**Hand-over after the clinic group visit**

The group fits people amputated above the knee. They want a prosthetic leg with a microprocessor-controlled knee, foot, cosmetic cover, socket and a small remote control. The wearer's own phone runs the app. Each set adds a second, uncovered knee of the same build, for demonstration and loan. They expect 2,000 sets a year.

**Use**
- Wearers weigh up to 136 kg, so 1,335 N can stand on one leg. ISO 10328 tests apply.
- The wearer must be able to stop with full weight on the knee at any bend up to 40°.
- Bend: at least 115° for the bare knee and 100° with the wide socket.
- After a flat battery or a reset, the wearer must still be able to walk on.
- 40 hours per charge; overnight charging at no more than 3 W from their 12 V, 0.5 A supply with a 3.5 x 1.35 mm plug.
- Outdoors, -10 to 60 °C; knee to IP67.

**Size and mass**
- Whole set: 4.9 kg.
- From knee to ankle it must pass under trousers: 110 mm wide and 135 mm deep over everything.
- Right shoe, size 26 (260 mm).
- Remote: 75 x 45 x 17 mm at most.

**Must fit the clinics' parts**
- 34 mm shin tube, with which they set the leg's height.
- Standard four-sided pyramids on a 25 mm radius dome, held by four M8 set screws, with 7° of tilt each way.
- Socket plate: four M6 screws on a 36 mm square.
- 24 mm suction valve. Every socket follows its wearer's plaster cast.

**Money and maker**
Factory cost should stay near €2,400 a set. The maker is a precision metal and plastics shop. It has no carbon lay-up and does not work titanium.

**Design reasoning**

**What the wearer's weight does**

1. **Three load cases.** All start from 1,335 N.
   - On the toe, the load acts 138 mm ahead of the foot's upright spring: 184 N m.
   - At push-off the load line passes about 60 mm ahead of the knee: 80 N m, which tries to overstraighten it.
   - On a knee bent 40°, with thigh and 477 mm shin about equal, the lever is 477 x sin 20° = 163 mm: 218 N m.

**Holding a bent knee on a small battery**

2. **A brake, with no drive.** A motor behind a 100:1 reducer would have to hold 2.2 N m. A 4.4 Wh cell spread over 40 hours gives 0.11 W. Oil holds the load without power. A rotary vane brake would need straight edges and corners sealed at high pressure; a cylinder needs only round seals. I take a cylinder in the shin.

3. **Bore and crank.** The rod pin lies 25 mm from the knee axis. A 22 mm bore at 350 bar gives 380 mm² x 35 MPa = 13.3 kN. At 40° the lever is 22.5 mm, so the knee holds 299 N m. An 18 mm bore would hold 200 N m and fail. The stroke is 29.7 mm.

4. **Throttles.** Bending and straightening each get a rotary spool, turned by a stock N20 gear motor. Flats and slits stand in opposite pairs, so pressure does not push the spool sideways. With hot oil, 30 bar pushes an 8 mm spool endwise with 150 N. A plain collar at 0.1 friction and 2.75 mm radius would take 0.041 N m; the motor is rated at 0.03. Each spool therefore stands on a ball thrust bearing. A quarter turn takes 90/600 = 0.15 s.

5. **Losing power.** The bending throttle goes to 17° from shut and the straightening throttle opens. The knee then yields slowly and swings forward. A supercapacitor feeds this move.

6. **Room for oil.** The rod displaces 50 mm² x 29.7 mm = 1.5 cm³, which moves a floating piston 3.9 mm. From 20 to 60 °C, 21 ml of oil grows by about 0.6 ml, or 1.6 mm; 2.1 mm is free. Two nested springs keep roughly 14 to 24 bar on the oil, which also pushes the shin forward.

**A shell that is also the shin**

7. **Frame.** One A356 casting with 2.5 mm walls surrounds the damper and clamps the tube. Milling it from solid would start with a 5.6 kg block, and tools would reach its inside badly. At 4,000 knees a year casting suits the cost aim. Three lugs stand on the tube's end, so the clamp need not carry the weight.

8. **Straight stop.** A 3 mm TPU pad cushions the swing. After about 1° the head's nose lands on a 6 mm shelf. The 80 N m then gives about 2.8 kN at 28.5 mm. The piston is still 1.1 mm from its gland, so the rod carries none of this.

9. **Bent stop.** TPU bands on the head meet a cross bar at 130°. A tie joins bar and shelf into a beam 30 mm deep. The wide socket would reach the damper sooner, so the covered knee gets an 8.1 mm nylon block that ends the bend at 110°. The pads under the head swing past it 26.34 mm from the knee axis. A square upper edge, at 26.12 mm, would be brushed near 70°; both its ends are bevelled by 1.7 mm, so the pads pass 27.27 - 26.34 = 0.93 mm clear.

10. **Bearings.** Wrapped PTFE bushes need no grease. At 13.3 kN the knee's pair carries 13,300/(2 x 12 x 15) = 37 MPa, the rod pin's 69 and the damper pivot's 74. The hardened 12 mm axle sees about 72 MPa of shear across its tapped ends.

**A foot without carbon**

11. **Springs.** A glass-filled nylon leaf at 60 MPa would be 21 mm thick. Spring steel 40 x 6.35 mm has a section modulus of 269 mm³ and sees 684 MPa. The leaf narrows toward the toe as its moment falls. A 3.04 mm heel leaf works with a foam wedge. A nylon base spreads the load in a rubber shell 253 mm long.

**Standard joints and a personal socket**

12. **Pyramids and receivers.** They are hardened 420 stainless, because set screws bear on small faces. With the load on the toe, 123 mm ahead of it, the 34 x 30 mm tube sees 164 N m/1,520 mm³ = 108 MPa.

13. **Socket.** A stiff 3.5 mm polycarbonate frame carries a soft 2 mm LDPE liner. Both are formed on the cast, so no wearer needs a mould. A cast cup spreads the four screws' load into the wall.

**Electronics, leads and what the hand touches**

14. **Boards and cell.** A sealed case lies along the frame's front. Three damper leads hang in loops by the pivot, because the damper swings 12°, and end in sealed plugs. The angle sensor and charging socket have leads of their own.

15. **Cover and remote.** The soft TPU cover opens at the back and wraps round the fitted knee. The remote has five keys, a display and room for a coin cell.

**How the pieces are made**

- Investment cast: frame and socket cup in A356; socket adapter in 420. Seats, bores or holes are machined afterwards.
- Milled from extruded 7075: knee head, foot adapter, cylinder. A constant section leaves less to cut. The cylinder is honed and hard anodised.
- Turned: pins, pyramids, receiver, rod, spools, gland, piston, end cap and tube. Running pins are hardened and ground; spools are lapped to their bores.
- Cut from sheet: motor plate, pressure plate, shims. The leaves are also bent, hardened and peened.
- Moulded: cover, shield, caps, pads, cases, remote, nylon base. The cases have 0.7 to 1° of draft. The foot shell is compression moulded.
- Bought: motors, wrapped bushes, bearings, seals, relief valves, sensors, cells, display, suction valve, screws and sock.

**Order of assembly and service**

1. Build the hydraulic unit, pump it empty and fill it with oil.
2. Close the electronics case on the bench; bond it and its lead sockets into the frame. Screw the nylon block into the covered knee's frame now, bevels up, while the damper is out of the way.
3. Lower the damper in, fit its pivot and plug in three leads.
4. Fit the head, axle, rod pin and caps.
5. Bolt up the foot, pull on sock and shell, then join tube and knee.
6. Wrap on the cover. Assemble socket and remote separately.

The damper comes out upward, once the head is off and its pivot pin and plugs are out. Changing the cell means cutting and renewing the case's silicone, so it is factory work.

**Check against the brief**

- Full weight to 40° of bend: the oil holds 299 against 218 N m by calculation. The rod pin's bending is still to be worked out; slow creep, and the pin, its lugs and the frame under that load, are to be tested.
- Bend: met, 130° against 115° for the bare knee and 110° against 100° for the covered one, whose pads pass its stop 0.9 mm clear.
- ISO 10328 at 136 kg: to be tested, above all the cast stops, the cylinder's cross-drillings and the leaves. The standard's test forces exceed 1,335 N, so the strength sums above must first be repeated with them, and any part that falls short made stronger.
- Walking on after power loss: to be tested.
- 40 hours: to be tested; 1.2 Ah allows 30 mA on average.
- Charging: met by calculation; 0.29 A puts back 1.2 Ah in just over four hours, plus the slower last stage. Behind the 5 V converter that is 5 x 0.29 = 1.5 W, which leaves half of the 3 W for losses. The plug fits.
- -10 to 60 °C: the oil has room over that range; its further heating in use, the cell and the seals are to be tested. IP67: to be tested.
- Mass 4.9 kg: missed, at an estimated 5.7 kg. Steel springs and metal castings are the price of having no carbon or titanium. The two steel leaves weigh only about 0.5 kg, so bought carbon ones would not close the gap: before release the group must say whether it accepts 5.7 kg.
- Trousers: met, 98 x 122 mm against 110 x 135. Shoe: met, 253 mm in a size for 260.
- Remote: met, 66 x 40 x 14.8 mm over its keys, against 75 x 45 x 17.
- Phone app: not shown here; the app and its radio link to the knee are to be tested.
- Clinics' parts: met, with a seat for the 34 mm tube, pyramids on a dome of 25 mm radius with four M8 screws and 7° of tilt each way, four M6 screws on a 36 mm square and a 24 mm valve hole.
- €2,400: not costed; parts, casting and assembly must be priced before release. Casting, extruded sections, stock motors and bushes serve it.

Weak spots: braking falls from 224 N m at 60° to 112 at 80° and nothing at 97°, where crank and damper line up. Beyond about 50° the other leg must share the load. On stairs or in sitting down this can mean a fall: safe braking there is missed. Before release the rod pin must move higher round the knee axis, with cylinder, head and bent stops redrawn for its longer stroke and new path, until the knee brakes safely through both, which is to be tested. The model doesn't have this change yet: it still has the rod pin in its lower place, with the cylinder, head and bent stops drawn for it.

design.py (build123d, millimetres) builds the pieces and their assembly, and ends with product, the parts list, where each made piece names the folder of its shop programs. Its other words: bodies: what moves as one, the first standing still; joins: how the copies of a body hold; joints: a tree, each at 0 in the pose drawn; after: joints that move first; holds_by: the pair that keeps a setting, or hand, or load; lifts_off: kept on by its weight, or free to be pulled out; stops: copies that meet at the end of a range; loops: pins that close a linkage; springs: their two ends; cables: drawn only; order: each copy with the way it comes from, and how far; show: about six seconds of the product at work; comes_out: pulls right out; beside: lies by the product; carries: the load of its use; yearly: how many are made in a year; spec: the ratings, loads, sizes and flows of such a product; turn: leaves its place by turning; drives: what moves each axis; tools: tool points with their payload. Part 1 of 4:

FILE: design.py
import math
from bisect import bisect
from collections import namedtuple
from functools import cache
from itertools import accumulate

from build123d import *


BOTTOM, TOP = (Align.CENTER, Align.CENTER, Align.MIN), (Align.CENTER, Align.CENTER, Align.MAX)

# Sculpted outsides. Rows: z, back, front, half width, x of the widest line, fullness behind, fullness in front.
FRAME_ROWS = [(-256, -30, 21, 21, -1, 2.1, 2.1), (-248, -32, 22, 22, -1, 2.2, 2.1), (-228, -34, 25, 24, -2, 2.2, 2.2), (-208, -35, 28, 26, -3, 2.1, 2.3),
              (-188, -41, 30, 29, -6, 2.2, 2.4), (-166, -51, 33, 32, -10, 2.4, 2.5), (-140, -57, 36, 35, -13, 2.6, 2.6), (-112, -59, 39, 36, -13, 2.7, 2.7),
              (-78, -59, 41, 35, -8, 3, 2.8), (-46, -57, 43, 33.5, 0, 3.4, 2.8), (-26, -55, 45, 33, 2, 3.6, 2.9), (-6, -54, 45.5, 33, 2, 3.6, 3), (20, -54, 43, 32.5, 2, 3.6, 3)]
FRAME_OPENING = [(5, 21), (-6, 19), (-14, 11), (-17, 0), (-14, -13), (-10, -28), (-13, -44), (-31, -69), (-48, -95), (-56, -107), (-64, -112)]
COVER_ROWS = [(-277, -44, 34, 34, -5, 2.1, 2.1), (-240, -46, 35, 35, -6, 2.2, 2.1), (-204, -51, 37, 39, -10, 2.3, 2.1), (-168, -60, 41, 45, -16, 2.4, 2.1),
              (-136, -66, 44, 49, -20, 2.5, 2.1), (-112, -68, 46, 49, -20, 2.6, 2.1), (-78, -66, 48, 45, -12, 2.8, 2.2), (-44, -62, 51, 41, 0, 3.2, 2.5),
              (-22, -60, 56, 41, 5, 3.4, 3), (0, -60, 57, 41, 6, 3.5, 3.3), (15, -60, 56, 40.5, 6, 3.5, 3.3), (24, -57, 53, 38.5, 6, 3.5, 3.3), (29, -53, 48, 34, 6, 3.4, 3.2), (31, -46, 41, 28, 5, 3.2, 3)]
KNEECAP_ROWS = [(-290, -120, 75, 110, -30, 2, 2), (-120, -120, 62, 105, -30, 2, 2), (-60, -120, 52, 100, -30, 2, 2), (-36, -120, 52.5, 100, -30, 2, 2),
                (-10, -120, 53.5, 100, -30, 2, 2), (15, -120, 53, 100, -30, 2, 2), (45, -120, 50, 100, -30, 2, 2)]
COVER_OPENING = [(24, 33), (10, 29), (-4, 26), (-15, 18), (-20, 4), (-18, -12), (-12, -28), (-12, -42), (-23, -58), (-43.5, -82), (-60, -104), (-72, -119)]
SHIELD_EDGE = [(64, -41), (52, -41.5), (44, -42), (38, -43), (33, -48), (25, -60), (7, -87), (-4, -108), (-9, -130), (-7, -174), (-2, -216), (3, -238), (14, -248), (28, -252), (64, -255)]
SHIELD_RIM = [(64, -37), (46, -38), (35, -40), (21, -58), (3, -85), (-8, -107), (-13, -130), (-11, -174), (-6, -216), (0, -241), (12, -252), (28, -256), (64, -259)]
SHIELD_WINDOW = [(64, -52), (46, -53), (38, -57), (30, -68), (15, -92), (5, -112), (1, -132), (2, -174), (6, -214), (11, -233), (22, -241), (64, -244)]
# Foot shell: plans from the heel round the outer side to the toes and back.
FOOT_LEVELS = [
    (0, [(-40, 0), (-33, -12), (-10, -17), (44, -24), (98, -32), (126, -19), (140, 8), (128, 26), (100, 22), (44, 4), (-10, 13), (-33, 12)]),
    (3, [(-50, 0), (-40, -19), (-10, -26), (44, -34), (100, -41), (136, -26), (154, 10), (139, 34), (102, 32), (44, 15), (-10, 23), (-40, 19)]),
    (11, [(-57, 0), (-45, -24), (-10, -32), (44, -40), (100, -46), (141, -30), (162, 12), (145, 40), (100, 40), (44, 25), (-10, 29), (-45, 24)]),
    (22, [(-60, 0), (-47, -25), (-10, -33), (42, -40), (95, -43), (138, -27), (159, 12), (143, 39), (96, 40), (42, 30), (-10, 31), (-47, 25)]),
    (33, [(-59, 0), (-46, -24), (-13, -32), (32, -37), (78, -36), (116, -20), (134, 11), (119, 33), (78, 35), (32, 31), (-13, 31), (-46, 24)]),
    (45, [(-56, 0), (-44, -22), (-16, -31), (22, -34), (62, -30), (94, -15), (110, 9), (97, 26), (62, 31), (22, 31), (-16, 30), (-44, 22)]),
    (60, [(-52, 0), (-42, -21), (-18, -33), (14, -33), (48, -27), (75, -13), (88, 6), (77, 22), (48, 30), (14, 33), (-18, 32), (-42, 21)]),
    (78, [(-49, 0), (-40, -21), (-18, -33), (8, -34), (35, -28), (57, -15), (68, 3), (59, 19), (35, 30), (8, 35), (-18, 33), (-40, 20)]),
    (94, [(-46, 0), (-37, -20), (-18, -31), (6, -33), (30, -28), (49, -16), (58, 1), (50, 17), (30, 29), (6, 33), (-18, 31), (-37, 20)])]
ARCH_X, ARCH_HALF, ARCH_H = 30, 74, 5
# Toes: tip x, tip y, length, width, height, z at the root, z at the tip, splay.
TOES = [(193, 28, 76, 27, 21, 23, 18, 0), (186, 3, 68, 17, 16, 22, 13, -2), (181, -11, 66, 16.5, 15, 20, 12, -3), (172, -25, 62, 16, 14.5, 17, 11, -4), (157, -38, 56, 15, 14, 14, 10, -3)]
TOE_ROWS = [(0, 0.5, 0.55, 1), (0.25, 0.85, 1, 0.9), (0.5, 0.97, 1.1, 0.6), (0.72, 1, 1.04, 0.3), (0.89, 0.97, 0.9, 0.1), (0.975, 0.72, 0.6, 0), (1, 0.3, 0.24, 0)]  # shares of the toe's sizes
TOE_HOLLOW = (0.3, 0.9, 0.84), (0.6, 1, 0.45), (0.88, 0.8, 0.08)
# Socket: z, left, right, half depth, fullness. These rows, which run on past floor and rim, and the rims are one wearer's; each socket is formed on its own wearer's cast. The waist is eased so that it leaves the cast
SOCKET_ROWS = [(-15, -16, 16, 16, 2.8), (0, -34, 34, 34, 2.8), (5, -40, 40, 40, 2.6), (18, -51, 49, 48, 2.3), (42, -60, 56, 55, 2.1), (80, -66, 60, 59, 2.1), (132, -72, 62, 63, 2.1), (183, -82, 63, 67, 2.1),
               (226, -93, 61.5, 70, 2.1), (258, -101, 60.5, 73, 2.2), (276, -104, 64, 75, 2.2), (294, -106, 76, 77, 2.2), (325, -108.5, 86, 79, 2.2), (425, -116.5, 91, 83, 2.2)]
SOCKET_CENTRE = -20  # the rims' heights stand every 10 degrees round this x
INNER_RIM = [334, 338, 342, 349, 357, 364, 370, 375, 380, 384, 388, 392, 395, 397, 398, 397, 394, 390, 383, 366, 334, 314, 305, 300, 296, 292, 287, 281, 278, 277, 277, 279, 282, 290, 309, 327]
FRAME_RIM = [317, 319, 322, 329, 337, 344, 350, 355, 360, 364, 368, 372, 375, 377, 378, 377, 373, 365, 351, 322, 293, 281, 277, 279, 283, 285, 280, 265, 247, 240, 244, 258, 271, 280, 293, 310]
SOCKET_WINDOW = [(-76, 249), (-83, 246), (-85.5, 237), (-82, 215), (-68, 150), (-61, 101), (-56, 72), (-46, 58), (-26, 55), (2, 59), (21, 67), (28, 85), (27, 138), (24, 188), (18, 208), (4, 214),
                 (-12, 209), (-20, 193), (-17, 156), (-11, 110), (-14, 95), (-23, 90), (-33, 96), (-42, 125), (-53, 180), (-60, 224), (-68, 244)]
TOP_CAP_ROWS = [(20, -54, 43, 32.5, 2, 3.6, 3), (23, -53, 42, 31.6, 2, 3.6, 3), (26, -50, 39, 29.4, 2, 3.6, 3), (28, -44, 33, 25, 2, 3.4, 2.8)]

# Knee: origin on its axis, x forward, y to the left, z up.
KNEE_Z, KNEE_RANGE = 477, 130
CRANK, CRANK_ANGLE = 25, 9  # the rod pin lies behind and a little above the axis
PIN_X, PIN_Z = -CRANK * math.cos(math.radians(CRANK_ANGLE)), CRANK * math.sin(math.radians(CRANK_ANGLE))
PIVOT_X, PIVOT_Z = -6, -186
DAMPER_LENGTH = math.hypot(PIN_X - PIVOT_X, PIN_Z - PIVOT_Z)
DAMPER_LEAN = math.degrees(math.atan2(PIN_X - PIVOT_X, PIN_Z - PIVOT_Z))
STROKE = DAMPER_LENGTH - (math.hypot(PIVOT_X, PIVOT_Z) - CRANK)
FRAME_WALL, FRAME_TOP, FRAME_FOOT = 2.5, FRAME_ROWS[-1][0], FRAME_ROWS[0][0]
FRAME_FOOT_R = 2
AXLE_D, EAR_IN, EAR_PAD, EAR_SEAT, EAR_BOSS_R = 12, 24.1, 27.5, 31, 11
CHEEK_ROWS = (EAR_PAD, 35, -30), (EAR_PAD + 5, 35, -70)  # y, front and foot of the cheek that ties each ear to both stops and leads its pull into the wall
CAP_R, CAP_TIP_R, CAP_TIP_X, CAP_H, CAP_DISC_R, CAP_DISC_H = 14.5, 4, 23.5, 6, 12.5, 1
WASHER_D, WASHER_H = 24, 3.6
PIVOT_BOSS_R, PIVOT_BOSS_IN, PIVOT_SEAT, PIVOT_BORE, PIVOT_D, PIVOT_HEAD_D = 10.5, 13, 27.5, 13, 10, 17
PIVOT_STRUT_T = 10  # each boss stands on a strut over the tube's end
TUBE_D, TUBE_BORE, TUBE_IN_KNEE, CLAMP_TOP = 34, 30, 40, -222
TUBE_STOP_Z, TUBE_STOP_R, TUBE_STOP_W, TUBE_STOP_H, TUBE_STOP_ANGLES = FRAME_FOOT + TUBE_IN_KNEE, 14.5, 10, 5, (0, 105, -105)  # three lugs stand on the tube's end
CLAMP_X, CLAMP_ZS, CLAMP_SEAT, CLAMP_HEAD_D = -23.5, (-228, -245), 5, 9
SLIT, SLIT_SAW_D, SLIT_SAW_X, SLIT_SAW_Z = 1.6, 63, -45, -229
EXTENSION_STOP_Z, SHELF_X, SHELF_HALF, SHELF_H, DECK_X, HAUNCH_R = 2, 17.2, 7.5, 6, 28, 9  # the extension stop: a shelf that runs from wall to wall ahead of the head's horns
BAR_T, BAR_TOP, BAR_BOTTOM, GUSSET_T = 5.5, -12, -28, 6  # the flexion stop across the frame
SHELF_BOTTOM, TIE_WINDOW_D, TIE_WINDOW_Y = EXTENSION_STOP_Z - SHELF_H, 7, 12  # a tie joins both stops into one deep beam; the casting's core passes through its two windows
STOP_ROOT_R = 4  # at the root of the shelf's tongue, and where the flexion stop runs into the cheeks
WORN_RANGE, STOP_W, STOP_H, STOP_WALL, STOP_SCREW_Y, STOP_CORES = KNEE_RANGE - 20, 44, 9, 3, 6.5, ((-15, 8), (0, 4), (15, 8))  # a block on that bar takes 20 degrees off, where a wide socket would meet the damper
STOP_BEVEL = 1.8, 11.5  # depth and length, at both ends of the block's upper edge, where the belly pads swing past
WEB_T, WEB_DRAIN_D, WEB_DRAIN_AT = 3, 4, (36, 7.5)  # it backs the flexion stop from wall to wall
PORT_AT, PORT_TILT, PORT_LENGTH, PORT_WIDTH, PORT_FLOOR = (-41, 0, -181.5), 24, 27, 21, 3
JACK_D, JACK_FLATS, JACK_PROUD, JACK_NUT = 8, 7.2, 2.5, (10, 2)  # the charging socket comes from inside, and its flats keep it still under the nut
RAIL_Y, RAIL_W = 10, 3  # the electronics case is bonded to two rails
LEAD_X, LEAD_PAD_Y, LEAD_SOCKET, LEAD_NOSE, LEAD_PLUG_L = -6, 30.3, (6.4, 14), (4.4, 5), 9  # sockets for the damper's leads, just inside the rear opening
LEAD_PLACES = (1, -58), (-1, -58), (1, -66)  # side and z: flexion motor, extension motor, strain gauge

# Knee head
HEAD_HALF, HEAD_TOP, HEAD_SHOULDER, HEAD_BOSS_R, HEAD_NOSE_Z = 23, 22.5, 19.5, 22, 5
NOSE_X, NOSE_R = -0.5, HEAD_HALF + 0.5
HUB_R, LUG_R, AXLE_BUSH_OD, AXLE_BUSH_L, SEAT_CHAMFER = 12, 10.5, 14, 15, 0.4
HORN = (-19, -6.5), (-9, -22.5), (-4, -23)
SLOT_HALF, SLOT_X, SLOT_TOP, SLOT_CORNER = 8.2, -14.5, 17, 3.5
BELLY_CUTS = (-10.5, -6), (12, -12.4)  # under the hub the slot reaches this x at this z
ROD_PIN_D, ROD_PIN_L, BUSH_OD, BUSH_L, PIN_CAP_D, PIN_CAP_H = 8, 40, 10, 12, 12, 2
ROD_PIN_R = ROD_PIN_D / 2 - 0.015  # the wrapped bushes close as they are pressed in
MAGNET_OD, MAGNET_ID, MAGNET_H, MAGNET_GROOVE = 21, 16.5, 2, 2.38
BAND_T, BAND_W, BAND_SPAN, LUG_Y = 2.5, 12, 150, 15.5
BAR_X, STOP_X = (CRANK * math.cos(math.radians(180 - CRANK_ANGLE + bend)) + LUG_R + BAND_T for bend in (KNEE_RANGE, WORN_RANGE))
BELLY_PAD_T, BELLY_PAD_W, BELLY_PAD_L = 3, 14, 17
EXTENSION_PAD_X, EXTENSION_PAD = 21, (7, 14, HEAD_NOSE_Z - EXTENSION_STOP_Z)
LANDING_XS, LANDING_HALF, LANDING_TOP, PAD_GIVE = (25.5, 31.5), 7.5, 9, 1  # when the pad has given so many degrees, the tip of the nose lands on the shelf

# Standard four-sided prosthetic pyramid on its dome, and the receiver for it.
DOME_R, DOME_BASE_R, DOME_LAND, DOME_FLAT_R = 25, 20, 0.6, 11.5
DOME_CENTRE = DOME_LAND - math.sqrt(DOME_R ** 2 - DOME_BASE_R ** 2)
DOME_H = DOME_CENTRE + math.sqrt(DOME_R ** 2 - DOME_FLAT_R ** 2)
PYRAMID_H, PYRAMID_FOOT, PYRAMID_ANGLE, PYRAMID_R, PYRAMID_ROOT_R = 12, 5.6, 14, 11, 2
STUD_D, STUD_L, STUD_THREAD, STUD_HOLE, STUD_HOLLOW = 20, 9.5, 10.5, 12.5, 13  # M20 x 1
# A solid shim is ground to suit, so that the pyramid stands square at 100 N m (30 kN); a dowel then goes through the slot in its stud
SHIM_T, LOCK_PIN_D, LOCK_PIN_L, LOCK_PIN_DOWN, LOCK_SLOT, PULL_THREAD = 0.5, 4, 16, 7.2, (4.3, 4.5), (2.5, 0.45, 5, 6.5)
KNEE_DOME, DOWEL_TIGHT = HEAD_TOP + SHIM_T, 0.03  # holes for dowels are reamed so much under size
SET_SCREW_UP, SET_SCREW_L = 6.2, 14
SET_SCREW_R = PYRAMID_FOOT + SET_SCREW_UP * math.tan(math.radians(PYRAMID_ANGLE))
RECEIVER_LIP_R = 17.5
RECEIVER_Z = DOME_CENTRE + math.sqrt(DOME_R ** 2 - RECEIVER_LIP_R ** 2)  # its lip above the dome's base
RECEIVER_H, RECEIVER_R, POCKET, POCKET_CORNER, POCKET_H, SPIGOT_L = 21.5, 20.5, 27, 6.5, 18.5, 28

# Damper: origin on its lower pivot
BORE, ROD_D, BARREL_R, CAP_THREAD, CAP_THREAD_L, ROD_THREAD, ROD_PITCH = 22, 8, 14, 24, 9, 7, 0.75
LEAD_IN = 30  # degrees, of the cones by which the O-rings enter their bores
BARREL_BOTTOM, BLOCK_BOTTOM, BLOCK_TOP, BORE_FLOOR, RESERVOIR_TOP = 24, 53, 128, 66, 60
BLOCK_PLAN = [(-12, 19), (-26, 19), (-35, 9)]
BLOCK_BACK, BLOCK_HALF = BLOCK_PLAN[-1][0], BLOCK_PLAN[0][1]
SLOPES = ((-15, 0, BLOCK_TOP), 34), ((BLOCK_BACK, 0, 107.5), 70)  # two facets lead from its top into its back
SPOOL_X, SPOOL_Y, SPOOL_D, SPOOL_FOOT, SPOOL_L, SPOOL_FLAT = -19, 10, 8, 3.5, 59, 3  # each stands on a thrust ball bearing F3-8M
SPOOL_STIFF, SPOOL_RANGE = (103, 78), 90  # at its stiff stop a spool's flats are turned so far from the ports: flexion is shut there, extension never
SAFE_FLEXION = 17  # degrees from shut, at which the knee yields slowly
METER_W, METER_R, METER_OFF, METER_UP = 0.4, 4.7, 1.7, 0.9  # the slits that meter in stance: width, radius and offset of their floors, height over the port's middle
LINK_D, LINK_ANGLE, LINK_DOWN = 1.5, 83, 0.7  # the hole that puts the same pressure on both sides of a spool
COLLAR_D, COLLAR_H, COLLAR_ROOM, STOP_PIN_D, STOP_PIN_L, STOP_PIN_R, STOP_PIN_ROOM = 11, 2, (11.4, 5.8), 2, 6, 5.7, 4
COLLAR_FLAT = STOP_PIN_R * math.cos(math.radians(SPOOL_RANGE / 2)) - STOP_PIN_D / 2  # it meets the stop pin at both ends of the range
LOWER_PORT, MIDDLE_PORT, UPPER_PORT, RESERVOIR_PORT, PORT_D = 68, 87, 108, 58, 3
PLUG_D, PLUG_SEAT = 4, 3.6
PORTS = LOWER_PORT, MIDDLE_PORT, UPPER_PORT
CROSS_PORTS = (1, LOWER_PORT), (1, MIDDLE_PORT), (-1, MIDDLE_PORT), (-1, UPPER_PORT)  # the side that each is drilled from
GALLERY_X, GALLERY_D, GALLERY_L, GALLERY_RING = -26.5, 6, UPPER_PORT - BLOCK_BOTTOM, (9, 1.2)
SEAT_FACE, SEAT_HEAD_D, SEAT_THREAD, SEAT_THREAD_L, SEAT_BORE, SEAT_L, SEAT_HOLE, SEAT_SEAL = -33, 10, 8, 5.5, (7, 9.5), 12.5, 3, (8.3, 1.5)
SEAL_MOUTH, SEAL_LEAD_IN, SEAT_SEAL_DOWN = 8.8, 20, 0.9  # a seat's outer O-ring is 8.7 across on its neck, and enters over a cone of so many degrees
BALL_D, BALL_ROOM_D, BALL_ROOM_X, BALL_LIFT, SPIDER_T, SPIDER_ARM, SPIDER_STEM_D = 4, 6, -13.6, 1.2, 0.9, 1.2, 2.2
BALL_X = SEAT_FACE + SEAT_L + math.sqrt(BALL_D ** 2 - SEAT_HOLE ** 2) / 2
CHECK_SPRING = dict(wire=0.25, outer=3.2, active_coils=3, free_length=3.7, fitted_length=3.2)
RELIEF_X, RELIEF_THREAD, RELIEF_PITCH, RELIEF_HEAD = 7, 6, 0.75, (7.5, 4.5)
# Two springs of opposite hand lie one in the other. They keep the oil at 14 to 25 bar, which pushes the rod out with 70 to 125 N
RESERVOIR_SPRING = dict(wire=3.6, outer=18.6, active_coils=6.2, free_length=43, fitted_length=38.5)
INNER_SPRING = dict(wire=2, outer=10.6, active_coils=11.5, free_length=45, fitted_length=RESERVOIR_SPRING["fitted_length"])
PISTON_TOP, PISTON_H, PISTON_FLATS, EYE_R, EYE_HALF, EYE_DROP = 110, 12.5, 16, 9.5, 8, 11.5
ROD_L, ROD_STUD, ROD_STUD_THREAD, PISTON_THREAD, ROD_CONE = DAMPER_LENGTH - PISTON_TOP, 9, 6.5, 7.8, (1.5, 3)
GLAND_IN, GLAND_COLLAR, GLAND_OUT, GLAND_FLATS, SEAL_TOP, GUIDE_OD, GUIDE_L = 16.5, 14, 19.5, 19, -0.5, 14, 11.5  # the piston stays 1.5 under the gland
SLIPPER_ROOT, SLIPPER_GROOVE, BAND_ROOT, BAND_GROOVE = 14.5, 3.2, 18.9, 2.5  # the piston's grooves to ISO 7425-1 for its slipper seal, and for its guide ring
RESERVOIR_PISTON_H, RESERVOIR_RANGE, DRAW_THREAD = 15, (-1.5, 6), (3, 0.5, 6, 7.5)  # 1.5 for oil at -20 degrees, 3.9 for the rod's oil, and 2.1 for oil at 80 degrees
RESERVOIR_PISTON_TOP = RESERVOIR_TOP + RESERVOIR_RANGE[0]
END_CAP_FOOT, END_CAP_HALF, END_CAP_FLATS_TOP, SPRING_FLOOR, PIVOT_BUSH_OD, VENT_D = -10, 11, 11, 9.5, 12, 3.3
NUT_H, NUT_FLATS, END_CAP_SHOULDER = 5, 27, 16
RING_ROOT, RING_GROOVE = 18.8, 2.65  # for O-rings of 2 mm cord in the bore
PLATE_T, PLATE_SCREW_X, PLATE_SCREW_Y, MOTOR_SCREWS_APART = 3.04, -31.2, 6, 9
MOTOR_TURN = math.degrees(math.atan2(-SPOOL_X, SPOOL_Y))  # each motor turns its flat side to the barrel
MOTOR_FACE = BLOCK_BOTTOM - PLATE_T
HOOD_BACK, HOOD_FRONT, HOOD_HALF, HOOD_CORNER, HOOD_WALL, HOOD_H, HOOD_FLANGE, HOOD_CABLE = -28, -8.5, 19.5, 6, 1.2, 33.8, 2, (-12.7, 15.3)
HOOD_FILLET, HOOD_HORN_R = HOOD_WALL / 2, 2.2  # inside its floor; outside its two edges along the barrel

# Electronics case, x along its length
CASE_L, CASE_W, CASE_H, CASE_WALL, CASE_AT, CASE_LEAN = 138, 38, 9.2, 1.3, (23.6, 0, -168), 5.7
CASE_FILLET, CASE_ROOT_R = CASE_WALL / 2, 0.3  # inside its floor, and at the roots of its rib and posts
BOARD_X, BOARD_L, BOARD_W, BOARD_T, BOARD_Z = 9, 68, 34.4, 1, 3
BOARD_HOLES = (12, 14), (56, -14), (12, -14), (56, 14)  # from the board's lower edge
CELL_X, CELL = 84, (52, 34, 6)
NOTCHES, NOTCH_W, NOTCH_Z, NOTCH_DRAFT = (-11.9, -4, 3, 11.9), 3, 4.6, 4
LIP_H, LIP_T, LID_GAP, TONGUE_H = 1.5, 1.1, 0.1, 2.3

# Foot: origin on the floor under the shin.
SHELL_WALL, SOLE_TOP, SOCK_GAP, SOCK_T = 2.2, 8, 3.5, 0.6
SOCK_LEVELS = [*FOOT_LEVELS[:6], (62, [(-48, 0), (-40, -21), (-18, -31), (10, -31), (38, -26), (58, -13), (68, 4), (59, 19), (38, 28), (10, 31), (-18, 30), (-40, 21)]),
               (82, [(-38, 0), (-34, -21), (-18, -28), (2, -28), (22, -24), (38, -13), (45, 0), (38, 13), (22, 24), (2, 28), (-18, 28), (-34, 21)]),
               (102, [(-35, 0), (-32, -20), (-18, -26), (-2, -25), (14, -21), (26, -11), (31, 0), (26, 11), (14, 21), (-2, 25), (-18, 26), (-32, 20)])]
SOCK_TOP = [(-60, 84), (-17, 86), (-10, 97), (2, 95), (40, 92), (90, 92)]
BASE_T, BASE_Z, BASE_SEAT_H = 3.5, SOLE_TOP + SOCK_T, 0.5  # its thickness includes the seats that stand on its plate
BASE_PLATE_T = BASE_T - BASE_SEAT_H
BASE_TOP = BASE_Z + BASE_T
BASE_PLAN = [(-49, 11), (-38, 20), (-12, 20), (30, 14), (62, 15), (96, 25), (122, 24), (140, 12)]
POCKET_TOP, LEDGE_H, LEDGE, LEDGE_XS = BASE_TOP - BASE_SEAT_H + SOCK_T, 3, (9, 34), (-45, 135)  # the base spring snaps under a ledge at heel and toe
ADAPTER_TOP, ADAPTER_FOOT, ADAPTER_HALF, ADAPTER_BACK, COLUMN_HALF = 168, 111, 20, -11.5, 12
ADAPTER_PROFILE = [(ADAPTER_BACK, ADAPTER_FOOT), (14, ADAPTER_FOOT), (15, 116), (10.5, 118.5), (17, 155.5), (21, 158.5), (21, ADAPTER_TOP), (-21, ADAPTER_TOP), (-21, 163), (ADAPTER_BACK, 163)]
ADAPTER_POCKET, ADAPTER_CORNER, ADAPTER_PANEL, FOOT_PIN_HOLE = (-6.5, 118, 156), 8, (30, 19, 2.5, 0.6), 30
FOOT_DOME = ADAPTER_TOP + SHIM_T
BOLT_ZS, BOLT_D, BOLT_THREAD_L, PRESSURE_PLATE = (124, 147), 10, 15.5, (47, 34, 3.04, 5)  # its height, width, thickness and corner
SPRING_W, SPRING_TOP, SPRING_BEND_Z, FORE_T, HEEL_T = 40, 162, 104, 6.35, 3.04
FORE_BENDS = (45, 63), (64, 27)  # inner radius and angle
FORE_TIP, TAPER_FROM, WAIST_W, WAIST_R, TOE_W, TOE_CORNER = 130, 85, 13, 40, 28, 3  # the leaf narrows as its bending moment falls, and widens again for its screws
TOE_SCREW_BACK, TOE_SCREW_Y, TOE_SLIT = 7, 8, 3
# Two keels bridge the arch. Under a step's edge their noses land on the forefoot spring; ahead of them the base spring bends with the toe
KEEL_PLAN, KEEL_T, KEEL_DRAFT, KEEL_GAP, KEEL_ROOT_R = [(-34, 17.2), (-12, 17.2), (80, 4)], 3.3, 0.7, 1.2, 1.5
KEEL_BACK = [(-34, BASE_T), (-12, 17), (5, 23), (55, 23)]
HEEL_BENDS, HEEL_RUNS = ((FORE_BENDS[0][0] + FORE_T, 30), (24, 112)), (4, 14)
WEDGE_X, WEDGE_L, WEDGE_W = -29.5, 28, 29
TUBE_FOOT = FOOT_DOME + RECEIVER_Z + RECEIVER_H
TUBE_L = KNEE_Z + FRAME_FOOT + TUBE_IN_KNEE - TUBE_FOOT

# Cover
COVER_WALL, COVER_DEEP, RIB_T, RIB_ZS, LONG_RIB_BACK = 2.4, 5.5, 1.6, range(-268, -30, 15), 9
THROAT_W, THROAT_CORNER, THROAT_Z = 69, 26, -108  # the rear opening inside its rim
HEAD_ROOM_R, BOSS_R, BOSS_Y, BOSS_FADE = 24, 16, 44.5, 9
SHIELD_SUNK, SHIELD_T, SEAM, BORDER_W, BORDER_SUNK = 0.9, 2, 0.3, 3, 0.5
SHIELD_PEGS, PEG_D, PEG_TIGHT = ((11, -47), (-11, -47), (9, -248), (-9, -248)), 3.5, 0.5
REAR_SLIT, CLOSURE_T, CLIP_Z, CLIP_W, CLIP_H, CLIP_PEG_Y, CLIP_FINGER = 1, 2, -143, 32, 13, 11, 7
STRIP_EDGE = [(-163, 19), (-178, 19), (-220, 12.5), (-290, 11.5)]  # z, half width
STRIP_WINDOW = [(-171, 14), (-200, 10)]
STRIP_LEDGE, STRIP_PEGS = 5.5, ((9.6, -232), (-9.6, -232), (9.2, -266), (-9.2, -266), (16.4, -168), (-16.4, -168))
COMB_X, COMB_Z, COMB_PITCH, COMB_WEB, COMB_OVAL = 47.6, -3, 7.5, 1.2, (19, 23)

# Socket: origin in the middle of its flat end.
SOCKET_WALL, INNER_GAP, INNER_WALL = 3.5, 0.3, 2
SOCKET_PULL = 3.5  # degrees by which it leans to the left
PLATE_SIDE, PLATE_H, PLATE_HOLES, ADAPTER_H = 50, 7, 36, 22  # four-hole adapter, M6 on a 36 mm square
ANCHOR_T, ANCHOR_RIM, ANCHOR_DISH, ANCHOR_FILLET, ANCHOR_HOLE_D, ANCHOR_BOSS_D, ANCHOR_BED = 5.5, 16, (36.5, 41), 4, 30, 12, 0.6
INNER_FLOOR = SOCKET_WALL + ANCHOR_T
# Both shells have a flat seat for the valve; an O-ring in the flange of its housing seals on the inner socket
VALVE_AT, VALVE_TURN, VALVE_DIP, VALVE_HOLE = (31, -42.5, 39.5), 34, 10, 24

# Remote control: z from its back to its face
REMOTE_W, REMOTE_H, REMOTE_D, REMOTE_R, REMOTE_WALL, REMOTE_END, REMOTE_DRAFT = 40, 66, 14, 4, 1.5, 3.6, 0.7
FACE_T, DISPLAY_Y, DISPLAY, KEYS_Y, KEY_W, KEY_PITCH = 1.5, 15.5, (32, 21.5), -14, 8.5, 9
FACE_LEDGE, FACE_RIB, FACE_RIB_XS = 0.8, (1, 1.2), (-12, -4, 4, 12)  # the face lies on a ledge down each side, and on four ribs at each end
DISPLAY_GLASS, DISPLAY_PLUG_Y = (34.5, 23, 1.4), 13  # the glass is bonded behind the face, and its flat tail folds under it to the board
REMOTE_BOARD, REMOTE_BOARD_Z, REMOTE_WEB, REMOTE_SCREWS = (35, 56, 1), 6.5, 1.1, ((13.5, -24.5), (-13.5, -24.5), (13.5, -2), (-13.5, -2))
FACE_PIN_AT, FACE_PIN_D, FACE_PIN_END, FACE_PIN_HOLE = (-8, -2), 1.8, REMOTE_BOARD_Z - 0.5, 2  # a pin of the face passes through the board, and takes the mould's gate on its free end

LEG_TURN, BARE_AT, BARE_TURN, SOCKET_AT, SOCKET_TURN = -33, (212, 24), 169, (418, 34), 38
REMOTE_AT, REMOTE_TURN, PHONE_AT, PHONE_TURN, PHONE_LEAN, PHONE = (283, -21), 16, (-106, -133), 36, 9, (56, 103, 8)


# ---------------------------------------------------------------- sculpted bodies
def eased(rows, count):
    """Rows at even steps, on curves that pass through the given ones and never overshoot them."""
    steps = [max(abs(v - u) for u, v in zip(a, b)) ** 0.75 for a, b in zip(rows, rows[1:])]
    rates = [[(v - u) / h for u, v in zip(a, b)] for a, b, h in zip(rows, rows[1:], steps)]
    slopes = [rates[0], *([2 * p * q / (p + q) if p * q > 0 else 0 for p, q in zip(a, b)] for a, b in zip(rates, rates[1:])), rates[-1]]
    out = []
    for i in range(count):
        s, k = i * sum(steps) / (count - 1), 0
        while k < len(steps) - 1 and s > steps[k]:
            s, k = s - steps[k], k + 1
        t, h = s / steps[k], steps[k]
        out.append([(1 + 2 * t) * (1 - t) ** 2 * a + t * (1 - t) ** 2 * h * p + t * t * (3 - 2 * t) * b + t * t * (t - 1) * h * q
                    for a, b, p, q in zip(rows[k], rows[k + 1], slopes[k], slopes[k + 1])])
    return out


def oval(z, back, front, half, mid, n_back, n_front, count=16):
    """A level section, widest at x = mid. n is how full it is: 2 an ellipse, 5 nearly square."""
    fine = []
    for k in range(241):
        c, s = math.cos(k * math.pi / 240), abs(math.sin(k * math.pi / 240)) * (k < 240)
        end, n = (front, n_front) if c > 0 else (back, n_back)
        r = (abs(c) ** n + s ** n) ** (-1 / n)
        fine.append((mid + (end - mid) * r * abs(c), half * r * s))
    run = [0, *accumulate(math.dist(a, b) for a, b in zip(fine, fine[1:]))]
    side = []
    for k in range(1, count):
        i = bisect(run, s := run[-1] * k / count) - 1
        side.append([a + (b - a) * (s - run[i]) / (run[i + 1] - run[i]) for a, b in zip(fine[i], fine[i + 1])])
    return [Vector(x, y, z) for x, y in [fine[-1], *((x, -y) for x, y in side[::-1]), fine[0], *side]]


def loop(points):
    return Edge.make_spline(points, periodic=True, parameters=list(range(len(points) + 1)))


def sculpt(rings, inset=0.0, closed=(False, False)):
    """A loft through rings that rise along z, moved inward by inset. A closed end moves with the skin; an open one runs past it."""
    moved = []
    for i, ring in enumerate(rings):
        below, above, row = rings[max(i - 1, 0)], rings[min(i + 1, len(rings) - 1)], []
        for j, p in enumerate(ring):
            q = p - (ring[(j + 1) % len(ring)] - ring[j - 1]).cross(above[j] - below[j]).normalized() * inset
            if i in (0, len(rings) - 1):
                q = Vector(q.X, q.Y, p.Z + (-1 if i else 1) * (inset if closed[i > 0] else -abs(inset) / 3))
            row.append(q)
        moved.append(row)
    return Solid.make_loft([Wire([loop(row)]) for row in moved])


def grown(points, by):
    """An anticlockwise outline moved outward."""
    out = []
    for k, (u, v) in enumerate(points):
        a, b = (Vector(u, v) - Vector(points[k - 1])).normalized(), (Vector(points[(k + 1) % len(points)]) - Vector(u, v)).normalized()
        way = (a + b).normalized()
        out.append((u + by * way.Y, v - by * way.X))
    return out


def prism(points, plane, near, far, draft=0.0, grow=0.0):
    """A smooth outline swept from near to far along the plane's normal; it widens with the draft."""
    pitch = [0, *accumulate(math.dist(a, b) for a, b in zip(points, [*points[1:], points[0]]))]
    ends = [(near, grow), (far, grow + abs(far - near) * math.tan(math.radians(draft)))]
    return Solid.make_loft([Wire([Edge.make_spline([plane.from_local_coords((u, v, w)) for u, v in grown(points, g)], periodic=True, parameters=pitch)]) for w, g in ends], ruled=True)


def side_cut(curve, corners, half=70):
    """A cut right across the leg: a curve in the side view, closed by straight lines."""
    with BuildSketch(Plane.XZ) as view:
        with BuildLine():
            Spline(*curve)
            Polyline(curve[-1], *corners, curve[0])
        make_face()
    return Solid.extrude(view.sketch.face().moved(Pos(0, half, 0)), (0, -2 * half, 0))


def above_rim(heights, centre, inner=30, outer=150):
    """All that lies above a rim whose heights are given at even angles round the centre."""
    def ring(r, level=None):
        turns = [2 * math.pi * k / len(heights) for k in range(len(heights))]
        return loop([Vector(centre + r * math.cos(t), r * math.sin(t), level or z) for t, z in zip(turns, heights)])
    top = max(heights) + 60
    edges = [ring(inner), ring(outer), ring(outer, top), ring(inner, top)]
    return Solid(Shell([Face.make_surface_from_curves(a, b) for a, b in zip(edges, edges[1:] + edges[:1])])).fix()


@cache
def frame_skin(inset=0.0):
    return sculpt([oval(*row) for row in eased(FRAME_ROWS, 26)], inset)


@cache
def cover_skin(inset=0.0):
    shin = sculpt([oval(*row) for row in eased(COVER_ROWS, 34)], inset, (False, True))
    return shin.intersect(sculpt([oval(*row) for row in eased(KNEECAP_ROWS, 12)], inset)).solid()


def foot_rings(levels, count):
    rings = []
    for z, *plan in eased([(z, *(v for p in plan for v in p)) for z, plan in levels], count):
        edge = loop([Vector(x, y, z) for x, y in zip(plan[::2], plan[1::2])]).geom_adaptor()
        rings.append([Vector(edge.Value(k / 3)) for k in range(3 * len(plan) // 2)])
    return rings


def arch(lift):
    with BuildSketch(Plane.XZ) as view:
        with BuildLine():
            ThreePointArc((ARCH_X - ARCH_HALF, lift - ARCH_H), (ARCH_X, lift + ARCH_H), (ARCH_X + ARCH_HALF, lift - ARCH_H))
            Line((ARCH_X - ARCH_HALF, lift - ARCH_H), (ARCH_X + ARCH_HALF, lift - ARCH_H))
        make_face()
    return Solid.extrude(view.sketch.face().moved(Pos(0, 70, 0)), (0, -140, 0))


@cache
def foot_skin(inset=0.0):
    return sculpt(foot_rings(FOOT_LEVELS, 20), inset, (True, False)).cut(arch(inset)).solid()


def toe_root(tip_x, tip_y, tip_z, length, splay):
    along = Vector(1, 0, 0).rotate(Axis.Z, splay)
    return Plane(Vector(tip_x, tip_y, tip_z) - along * length, (0, 0, 1), along).location


def toe(tip_x, tip_y, length, width, height, root_z, tip_z, splay):
    """One toe, lofted from its root in the forefoot to its tip, with its nail."""
    rows = [(length * s, -height * h / 2 + (root_z - tip_z) * rise, height * h / 2 + (root_z - tip_z) * rise, width * w / 2, (root_z - tip_z) * rise, 2.6, 2.3) for s, w, h, rise in TOE_ROWS]
    nail = Pos(height * 0.39, 0, length - width * 0.5) * Rot(0, 76, 0) * Cone(width * 0.27, width * 0.6, 4, align=BOTTOM, mode=Mode.PRIVATE)
    return sculpt([oval(*row, 8) for row in eased(rows, 14)]).cut(nail).solid().moved(toe_root(tip_x, tip_y, tip_z, length, splay))


def toe_hollow(tip_x, tip_y, length, width, height, root_z, tip_z, splay):
    rings = [Wire.make_ellipse(height * size / 2 - SHELL_WALL, width * size / 2 - SHELL_WALL, Plane(((root_z - tip_z) * rise, 0, length * s))) for s, size, rise in TOE_HOLLOW]
    return Solid.make_loft(rings).moved(toe_root(tip_x, tip_y, tip_z, length, splay))


@cache
def socket_skin(inset=0.0):
    skin = sculpt([oval(z, x0, x1, half, (x0 + x1) / 2, n, n) for z, x0, x1, half, n in eased(SOCKET_ROWS, 34)], inset)
    return skin.split(Plane.XY.offset(inset)).split(VALVE_PLANE.offset(-inset), Keep.BOTTOM)


# ---------------------------------------------------------------- sketches
Chamfered = namedtuple("Chamfered", "r z size")
Arc = namedtuple("Arc", "r z radius")  # reached on an arc; a positive radius bulges to the right of the way
C = Chamfered


def resolved(profile):
    """A turned profile as (r, z, radius) points, with its chamfers drawn out."""
    out = []
    for k, p in enumerate(profile):
        if isinstance(p, Chamfered):
            for q in (profile[k - 1], profile[(k + 1) % len(profile)]):
                share = p.size / math.dist(p[:2], q[:2])
                out.append((p.r + (q[0] - p.r) * share, p.z + (q[1] - p.z) * share, 0))
        else:
            out.append((*p[:2], p.radius if isinstance(p, Arc) else 0))
    return out


def half_section(profile, plane=Plane.XZ):
    points = resolved(profile)
    with BuildSketch(plane) as section:
        with BuildLine():
            for a, b in zip(points, points[1:] + points[:1]):
                if b[2]:
                    RadiusArc(a[:2], b[:2], -b[2])
                else:
                    Line(a[:2], b[:2])
        make_face()
    return section.sketch


def groove(r, root, z, width):
    """Four points of a profile that runs toward +z."""
    return [(r, z), (root, z), (root, z + width), (r, z + width)]


def teardrop(plane, grow=0.0, radius=CAP_R, tip=CAP_TIP_R, reach=CAP_TIP_X):
    s = (radius - tip) / reach
    c, big, small = math.sqrt(1 - s * s), radius + grow, tip + grow
    with BuildSketch(plane) as drop:
        with BuildLine():
            ThreePointArc((big * s, big * c), (-big, 0), (big * s, -big * c))
            Line((big * s, -big * c), (reach + small * s, -small * c))
            ThreePointArc((reach + small * s, -small * c), (reach + small, 0), (reach + small * s, small * c))
            Line((reach + small * s, small * c), (big * s, big * c))
        make_face()
    return drop.sketch


def flank(side, y, x=0.0, z=0.0):
    """A plane on the left (1) or right (-1) of the middle that looks outward, its x forward."""
    return Plane((x, side * y, z), (1, 0, 0), (0, side, 0))


def rear(x, y=0.0, z=0.0):
    """A plane that looks backward."""
    return Plane((x, y, z), (0, -1, 0), (-1, 0, 0))


def bore(plane, d, depth, point=False, over=0.0):
    """A hole that goes into a plane, with a flat floor or a drill's point."""
    tip = d / 2 / math.tan(math.radians(59)) * point
    return Solid.revolve(half_section([(0, over), (0, -depth - tip), (d / 2, -depth), (d / 2, over)]).face(), 360, Axis.Z).moved(plane.location)


def tapped(plane, d, pitch, depth, drilled):
    return bore(plane, d, depth, over=1).fuse(bore(plane, d - pitch, drilled, True))


def countersunk(plane, d, head, depth):
    return Solid.revolve(half_section([(0, 2), (0, -depth), (d / 2, -depth), (d / 2, (d - head) / 2), (head / 2, 0), (head / 2, 2)]).face(), 360, Axis.Z).moved(plane.location)


def lead_in(plane, d, mouth, depth, angle=LEAD_IN):
    """The cone that leads from a wider mouth, so deep under a plane, into a seal's bore."""
    return Solid.make_cone(mouth / 2, d / 2, (mouth - d) / 2 / math.tan(math.radians(angle)), (-plane).offset(depth))


def hexagon(plane, across):
    with BuildSketch(plane) as six:
        RegularPolygon(across / 2, 6, major_radius=False)
    return six.sketch


def tapered(plane, width, height, radius, depth, draft):
    """A rounded box that stands on a plane and grows by its draft."""
    g = 2 * abs(depth) * math.tan(math.radians(draft))
    with BuildSketch(plane) as foot:
        RectangleRounded(width, height, radius)
    with BuildSketch(plane.offset(depth)) as head:
        RectangleRounded(width + g, height + g, radius + g / 2)
    return Solid.make_loft([foot.sketch.face().outer_wire(), head.sketch.face().outer_wire()], ruled=True)


def rear_prism(edge, corner, grow=0.0):
    """What lies behind the knee within an outline of (z, half width) rows."""
    rows = [(edge[0][0] + grow, edge[0][1] + grow), *((z, h + grow) for z, h in edge[1:-1]), (edge[-1][0] - grow, edge[-1][1] + grow)]
    with BuildSketch(Plane.YZ.offset(-90)) as view:
        Polygon(*((-h, z) for z, h in rows), *((h, z) for z, h in rows[::-1]), align=None)
        fillet(view.vertices(), corner + grow)
    return Solid.extrude(view.sketch.face(), (70, 0, 0))


def in_damper():
    return Pos(PIVOT_X, 0, PIVOT_Z) * Rot(0, DAMPER_LEAN, 0)


PORT_PLANE = Plane(PORT_AT, (0, -1, 0), Vector(-1, 0, 0).rotate(Axis.Y, -PORT_TILT))
CASE_PLANE = Plane(CASE_AT, Vector(0, 0, 1).rotate(Axis.Y, CASE_LEAN), Vector(-1, 0, 0).rotate(Axis.Y, CASE_LEAN))
VALVE_PLANE = Plane(VALVE_AT, Vector(1, 0, 0).rotate(Axis.Z, VALVE_TURN), Vector(0, -1, 0).rotate(Axis.X, VALVE_DIP).rotate(Axis.Z, VALVE_TURN))
HORN_WAY = (Vector(HORN[1][0], 0, HORN[1][1]) - Vector(HORN[0][0], 0, HORN[0][1])).normalized()
BELLY_PLANES = [Plane(Vector(HORN[1][0], side * LUG_Y, HORN[1][1]) - HORN_WAY * (BELLY_PAD_W / 2), HORN_WAY, HORN_WAY.rotate(Axis.Y, 90)) for side in (1, -1)]
BAND_PLANES = [rear(PIN_X - LUG_R, side * LUG_Y, PIN_Z) for side in (1, -1)]
HEAD_PIN_PLANE, FOOT_PIN_PLANE = flank(-1, HEAD_HALF, 0, HEAD_TOP - LOCK_PIN_DOWN), rear(ADAPTER_BACK, 0, ADAPTER_TOP - LOCK_PIN_DOWN)
STOP_Z = BAR_BOTTOM + STOP_H / 2
STOP_SCREW_PLANES = [rear(BAR_X, side * STOP_SCREW_Y, STOP_Z) for side in (1, -1)]
LEAD_PLANES = [rear(LEAD_X, side * (LEAD_PAD_Y - LEAD_SOCKET[0] / 2), z) for side, z in LEAD_PLACES]


def set_screw_planes(z):
    """Where the four set screws meet a pyramid whose dome stands at z."""
    return [Plane(Rot(0, 0, 90 * k) * Pos(SET_SCREW_R, 0, z + DOME_H + SET_SCREW_UP) * Rot(0, 90 + PYRAMID_ANGLE, 0)) for k in range(4)]


# ---------------------------------------------------------------- knee frame
def frame_outside(stock=0.0):
    """The frame as a full body; stock stays on the seats of the axle caps."""
    with BuildPart() as body:
        add(frame_skin())
        fillet(body.edges().group_by(Axis.Z)[0], FRAME_FOOT_R)
        for side in (1, -1):
            extrude(teardrop(flank(side, EAR_PAD), 0.1), amount=EAR_SEAT + stock - EAR_PAD)
            extrude(teardrop(flank(side, EAR_SEAT + stock), 0.1 - stock), amount=5, mode=Mode.SUBTRACT)
        add(side_cut(FRAME_OPENING, [(-80, FRAME_OPENING[-1][1]), (-80, 30), (FRAME_OPENING[0][0], 30)]), mode=Mode.SUBTRACT)
    return body.part

def frame_room(stock=0.0):
    """The room inside the frame, less all that stands in it; stock stays on the ears and in the tube's seat."""
    with BuildPart() as room:
        add(frame_skin(FRAME_WALL))
        with Locations((0, 0, CLAMP_TOP)):
            Box(100, 100, 50, align=TOP, mode=Mode.SUBTRACT)
        with BuildSketch(Plane.XY.offset(CLAMP_TOP - 1)):
            for angle in TUBE_STOP_ANGLES:
                with PolarLocations(TUBE_STOP_R, 1, angle):
                    Rectangle(20, TUBE_STOP_W, align=(Align.MIN, Align.CENTER))
        extrude(amount=TUBE_STOP_Z + TUBE_STOP_H - CLAMP_TOP + 1, mode=Mode.SUBTRACT)
        add(bore(Plane.XY.offset(TUBE_STOP_Z - stock), TUBE_D - 2 * stock, TUBE_IN_KNEE + 1))
        for side in (1, -1):
            extrude(teardrop(flank(side, EAR_PAD), 1.5), amount=10, mode=Mode.SUBTRACT)
            for y, front, foot in CHEEK_ROWS:
                with BuildSketch(Plane.XZ.offset(-side * y)):
                    with Locations((front, 0)):
                        Rectangle(70, -foot, align=Align.MAX)
            loft(ruled=True, mode=Mode.SUBTRACT)
            add(bore(flank(side, 40), 2 * EAR_BOSS_R, 40 - EAR_IN + stock), mode=Mode.SUBTRACT)
            add(bore(flank(side, 40, PIVOT_X, PIVOT_Z), 2 * PIVOT_BOSS_R, 40 - PIVOT_BOSS_IN), mode=Mode.SUBTRACT)
            with Locations(flank(side, TUBE_STOP_R, PIVOT_X, PIVOT_Z)):
                Box(PIVOT_STRUT_T, PIVOT_Z - TUBE_STOP_Z - 1, 20, align=(Align.CENTER, Align.MIN if side > 0 else Align.MAX, Align.MIN), mode=Mode.SUBTRACT)
        for face, end, radius in ((BAR_X, BAR_BOTTOM, STOP_ROOT_R), (DECK_X, SHELF_BOTTOM, HAUNCH_R)):  # flexion stop, and its tie up to the shelf
            with BuildSketch(Plane.XY.offset(BAR_TOP)) as beam:
                half = (face, EAR_PAD), (EAR_BOSS_R, EAR_PAD), (EAR_BOSS_R, 40), (BAR_X + BAR_T, 40)
                Polygon(*((x, -y) for x, y in half), *half[::-1], align=None)
                fillet([beam.vertices().sort_by_distance((face, side * EAR_PAD))[0] for side in (1, -1)], radius)
            extrude(amount=end - BAR_TOP, mode=Mode.SUBTRACT)
        add([bore(rear(BAR_X, side * TIE_WINDOW_Y, (SHELF_BOTTOM + BAR_TOP) / 2), TIE_WINDOW_D, BAR_T + 1) for side in (1, -1)])
        with BuildSketch(Plane.XY.offset((BAR_TOP + BAR_BOTTOM) / 2)):
            with Locations((BAR_X + 1, 0)):
                Rectangle(30, 80, align=(Align.MIN, Align.CENTER))
            with Locations(*((WEB_DRAIN_AT[0], side * WEB_DRAIN_AT[1]) for side in (1, -1))):
                Circle(WEB_DRAIN_D / 2, mode=Mode.SUBTRACT)
        extrude(amount=WEB_T / 2, both=True, mode=Mode.SUBTRACT)
        with Locations(*(flank(side, LEAD_PAD_Y, LEAD_X + LEAD_SOCKET[1] / 2, z) for side, z in LEAD_PLACES)):
            Box(LEAD_SOCKET[1], LEAD_SOCKET[0] + 2, 5, align=BOTTOM, mode=Mode.SUBTRACT)
        with BuildSketch(Plane.XY.offset(EXTENSION_STOP_Z)) as shelf:  # extension stop, with a round haunch into each ear
            half = (SHELF_X, SHELF_HALF), (DECK_X, SHELF_HALF), (DECK_X, EAR_PAD), (EAR_BOSS_R, EAR_PAD), (EAR_BOSS_R, 40), (60, 40)
            Polygon(*((x, -y) for x, y in half), *half[::-1], align=None)
            for y, radius in ((SHELF_HALF, STOP_ROOT_R), (EAR_PAD, HAUNCH_R)):
                fillet([shelf.vertices().sort_by_distance((DECK_X, side * y))[0] for side in (1, -1)], radius)
        extrude(amount=-SHELF_H, mode=Mode.SUBTRACT)
        with BuildSketch(Plane.XZ):  # its gusset, which also backs the flexion stop
            Polygon((SHELF_X + 1, EXTENSION_STOP_Z - 1), (SHELF_X + 1, EXTENSION_STOP_Z - SHELF_H - 1), (BAR_X + 1, (BAR_TOP + BAR_BOTTOM) / 2), (BAR_X + 1, BAR_BOTTOM + 1), (60, BAR_BOTTOM + 1), (60, EXTENSION_STOP_Z - 1), align=None)
        extrude(amount=GUSSET_T / 2, both=True, mode=Mode.SUBTRACT)
        with Locations(*(CASE_PLANE.location * Pos(CASE_L / 2, y, 0) for y in (RAIL_Y, -RAIL_Y))):
            Box(CASE_L - 16, RAIL_W, 14, align=TOP, mode=Mode.SUBTRACT)
        with BuildSketch(PORT_PLANE.offset(-PORT_FLOOR)):  # floor of the charging port
            SlotOverall(PORT_LENGTH + 2 * FRAME_WALL, PORT_WIDTH + 2 * FRAME_WALL, rotation=90)
        extrude(amount=14, mode=Mode.SUBTRACT)
    return room.part


def jack_neck(plane, play=0.0):
    with BuildSketch(plane) as neck:
        Circle(JACK_D / 2 + play)
        Rectangle(JACK_FLATS + 2 * play, 2 * JACK_D, mode=Mode.INTERSECT)
    return neck.sketch


def make_frame():
    with BuildPart() as frame:
        add(frame_outside())
        add(frame_room(), mode=Mode.SUBTRACT)
        add(bore(flank(1, 40), AXLE_D, 80), mode=Mode.SUBTRACT)
        for side in (1, -1):
            add(bore(flank(side, PIVOT_SEAT, PIVOT_X, PIVOT_Z), PIVOT_BORE, PIVOT_SEAT - PIVOT_BOSS_IN + 1), mode=Mode.SUBTRACT)
            add(bore(flank(side, PIVOT_SEAT + 6, PIVOT_X, PIVOT_Z), PIVOT_HEAD_D + 0.5, 6), mode=Mode.SUBTRACT)
        for z in CLAMP_ZS:
            add(bore(flank(1, 30, CLAMP_X, z), CLAMP_HEAD_D, 30 - CLAMP_SEAT), mode=Mode.SUBTRACT)
            add(bore(flank(1, 10, CLAMP_X, z), 5.5, 10), mode=Mode.SUBTRACT)
            add(bore(flank(1, 0, CLAMP_X, z), 5, 30), mode=Mode.SUBTRACT)
        with BuildSketch(Plane.XZ):
            with Locations((SLIT_SAW_X, SLIT_SAW_Z - 25)):
                SlotCenterToCenter(50, SLIT_SAW_D, rotation=90)
        extrude(amount=SLIT / 2, both=True, mode=Mode.SUBTRACT)
        with BuildSketch(PORT_PLANE):
            SlotOverall(PORT_LENGTH, PORT_WIDTH, rotation=90)
        extrude(amount=10, mode=Mode.SUBTRACT)
        extrude(jack_neck(PORT_PLANE, 0.05), amount=-2 * PORT_FLOOR, mode=Mode.SUBTRACT)
        add([bore(plane, 3, BAR_T + 1) for plane in STOP_SCREW_PLANES], mode=Mode.SUBTRACT)
    return frame.part


def stop_screw_holes():
    return [countersunk(Plane((0, side * STOP_SCREW_Y, BAR_X - STOP_X - 0.3)), 3.2, 6.72, BAR_X - STOP_X) for side in (1, -1)]


def make_flexion_stop():
    """The fitter screws it to the frame's bar, so that the socket stays clear of damper and cover in kneeling"""
    with BuildPart() as stop:
        add(tapered(Plane.XY, STOP_H, STOP_W, 1.5, BAR_X - STOP_X, -1))
        add([tapered(Plane((0, y, 0)), STOP_H - 2 * STOP_WALL, length, 0.8, BAR_X - STOP_X - STOP_WALL, -1) for y, length in STOP_CORES], mode=Mode.SUBTRACT)
        add([tapered(Plane(Pos(STOP_H / 2, side * STOP_W / 2, BAR_X - STOP_X - STOP_BEVEL[0]) * Rot(0, 45, 0)), 10, 2 * STOP_BEVEL[1], 0.5, 3, 2) for side in (1, -1)], mode=Mode.SUBTRACT)
        add(stop_screw_holes(), mode=Mode.SUBTRACT)
    return stop.part


def top_cap_bodies():
    """The cap's outside and the room under it."""
    rings = [oval(*row) for row in eased(TOP_CAP_ROWS, 8)]
    with BuildPart() as outside:
        add(sculpt(rings))
        Cylinder(HEAD_ROOM_R, 80, mode=Mode.SUBTRACT)
        with Locations((8, 0, 0)):
            Box(80, 90, 80, align=(Align.MAX, Align.CENTER, Align.CENTER), mode=Mode.SUBTRACT)
    with BuildPart() as room:
        add(sculpt(rings, 2, (False, True)))
    return outside.part, room.part


TOP_CAP_PEGS = (37.2, 12), (37.2, -12), (15, 27.6), (15, -27.6)  # they centre it in the frame


def make_top_cap():
    outside, room = top_cap_bodies()
    with BuildPart() as cap:
        add(outside)
        add(room, mode=Mode.SUBTRACT)
        with Locations(*((x, y, FRAME_TOP - 2) for x, y in TOP_CAP_PEGS)):
            Cone(1.3, 1.45, 7.6, align=BOTTOM)
    return cap.part


def make_axle_cap():
    with BuildPart() as cap:
        loft([teardrop(Plane.XY).face(), teardrop(Plane.XY.offset(CAP_H - 0.8), -0.2).face(), teardrop(Plane.XY.offset(CAP_H), -1).face()], ruled=True)
        with Locations((0, 0, CAP_H)):
            Cone(CAP_DISC_R, CAP_DISC_R - 0.6, CAP_DISC_H, align=BOTTOM)
        with Locations((0, 0, CAP_H + CAP_DISC_H)):
            Cone(0.6, 1, 0.4, align=TOP, mode=Mode.SUBTRACT)
        grip = WASHER_D / 2 - 0.2  # it grips the washer, and its lip snaps under the washer's chamfer
        revolve(half_section([(0, 0), (grip - 0.5, 0), (grip - 0.5, 0.2), (grip, 0.7), (grip, 2.8), (grip - 0.5, 4.4), (0, 4.4)]), Axis.Z, mode=Mode.SUBTRACT)
        with Locations((18.2, 0, 0)):
            Cone(4.1, 3.9, 4, align=BOTTOM, mode=Mode.SUBTRACT)
    return cap.part


FLAP_T, FLAP_ROOM_R, FLAP_ROOM_H = 5.4, 6.2, JACK_PROUD + 0.2
FLAP_SEAM, FLAP_SEAM_AT, FLAP_SEAM_ANGLE = (0.7, 0.6), 6.5, 8  # two seams run up it, and draw together toward its hinge


def make_flap():
    with BuildPart() as flap:
        with BuildSketch():
            SlotOverall(PORT_LENGTH - 0.2, PORT_WIDTH - 0.2, rotation=90)
        extrude(amount=FLAP_T)
        fillet(flap.edges().group_by(Axis.Z)[-1], 2)
        with Locations(*(Pos(side * FLAP_SEAM_AT, 0, FLAP_T) * Rot(0, 0, side * FLAP_SEAM_ANGLE) for side in (1, -1))):
            Box(FLAP_SEAM[0], PORT_LENGTH, FLAP_SEAM[1], align=TOP, mode=Mode.SUBTRACT)
        Cone(FLAP_ROOM_R, FLAP_ROOM_R - 0.1, FLAP_ROOM_H, align=BOTTOM, mode=Mode.SUBTRACT)
        with Locations((0, 0, FLAP_ROOM_H)):  # its plug sticks in the socket's mouth
            Cylinder(2.15, 3.2, align=TOP)
        with Locations((0, 0, FLAP_ROOM_H - 0.9)):
            Cylinder(0.75, 3, align=TOP, mode=Mode.SUBTRACT)
    return flap.part


SLEEVE_H, SLEEVE_FLOOR, SLEEVE_L, SLEEVE_R = 2.5, 1.3, PIVOT_SEAT - END_CAP_HALF - 1.1, PIVOT_BORE / 2 - 0.01
AXLE_L, PIVOT_L = 2 * EAR_SEAT - 0.06, 2 * (PIVOT_SEAT - SLEEVE_FLOOR) - 0.06  # their screws draw up on their ends, and only nip the frame
AXLE_R, PIVOT_R, AXLE_CHAMFER, AXLE_THREAD_L, AXLE_DRILLED, PIVOT_DRILLED = AXLE_D / 2 - 0.015, PIVOT_D / 2 - 0.01, 0.5, 10.5, 28, 13
AXLE_WASHER = [(2.75, 0), C(WASHER_D / 2, 0, 0.8), C(WASHER_D / 2, WASHER_H, 0.8), (5.7, WASHER_H), (2.75, WASHER_H - 2.95)]
PIVOT_SLEEVE = [(PIVOT_D / 2 + 0.01, -SLEEVE_L), C(SLEEVE_R, -SLEEVE_L, 0.4), (SLEEVE_R, 0), (PIVOT_HEAD_D / 2, 0), (PIVOT_HEAD_D / 2, 1), (6, SLEEVE_H), (5.7, SLEEVE_H), (2.75, SLEEVE_H - 2.95),
                (2.75, -SLEEVE_FLOOR), (PIVOT_D / 2 + 0.01, -SLEEVE_FLOOR)]


def tapped_shaft(radius, length, drilled):
    with BuildPart() as shaft:
        revolve(half_section([(0, 0), C(radius, 0, AXLE_CHAMFER), C(radius, length, AXLE_CHAMFER), (0, length)]), Axis.Z)
        for end in (Plane.XY.offset(length), -Plane.XY):
            add(tapped(end, 5, 0.8, AXLE_THREAD_L, drilled), mode=Mode.SUBTRACT)
    return shaft.part


def make_axle():
    return tapped_shaft(AXLE_R, AXLE_L, AXLE_DRILLED)


def make_pivot_pin():
    return tapped_shaft(PIVOT_R, PIVOT_L, PIVOT_DRILLED)


def make_axle_washer():
    with BuildPart() as washer:
        revolve(half_section(AXLE_WASHER), Axis.Z)
    return washer.part


def make_pivot_sleeve():
    """It carries one end of the pivot pin in the frame, and its nose keeps the damper in the middle."""
    with BuildPart() as sleeve:
        revolve(half_section(PIVOT_SLEEVE), Axis.Z)
    return sleeve.part
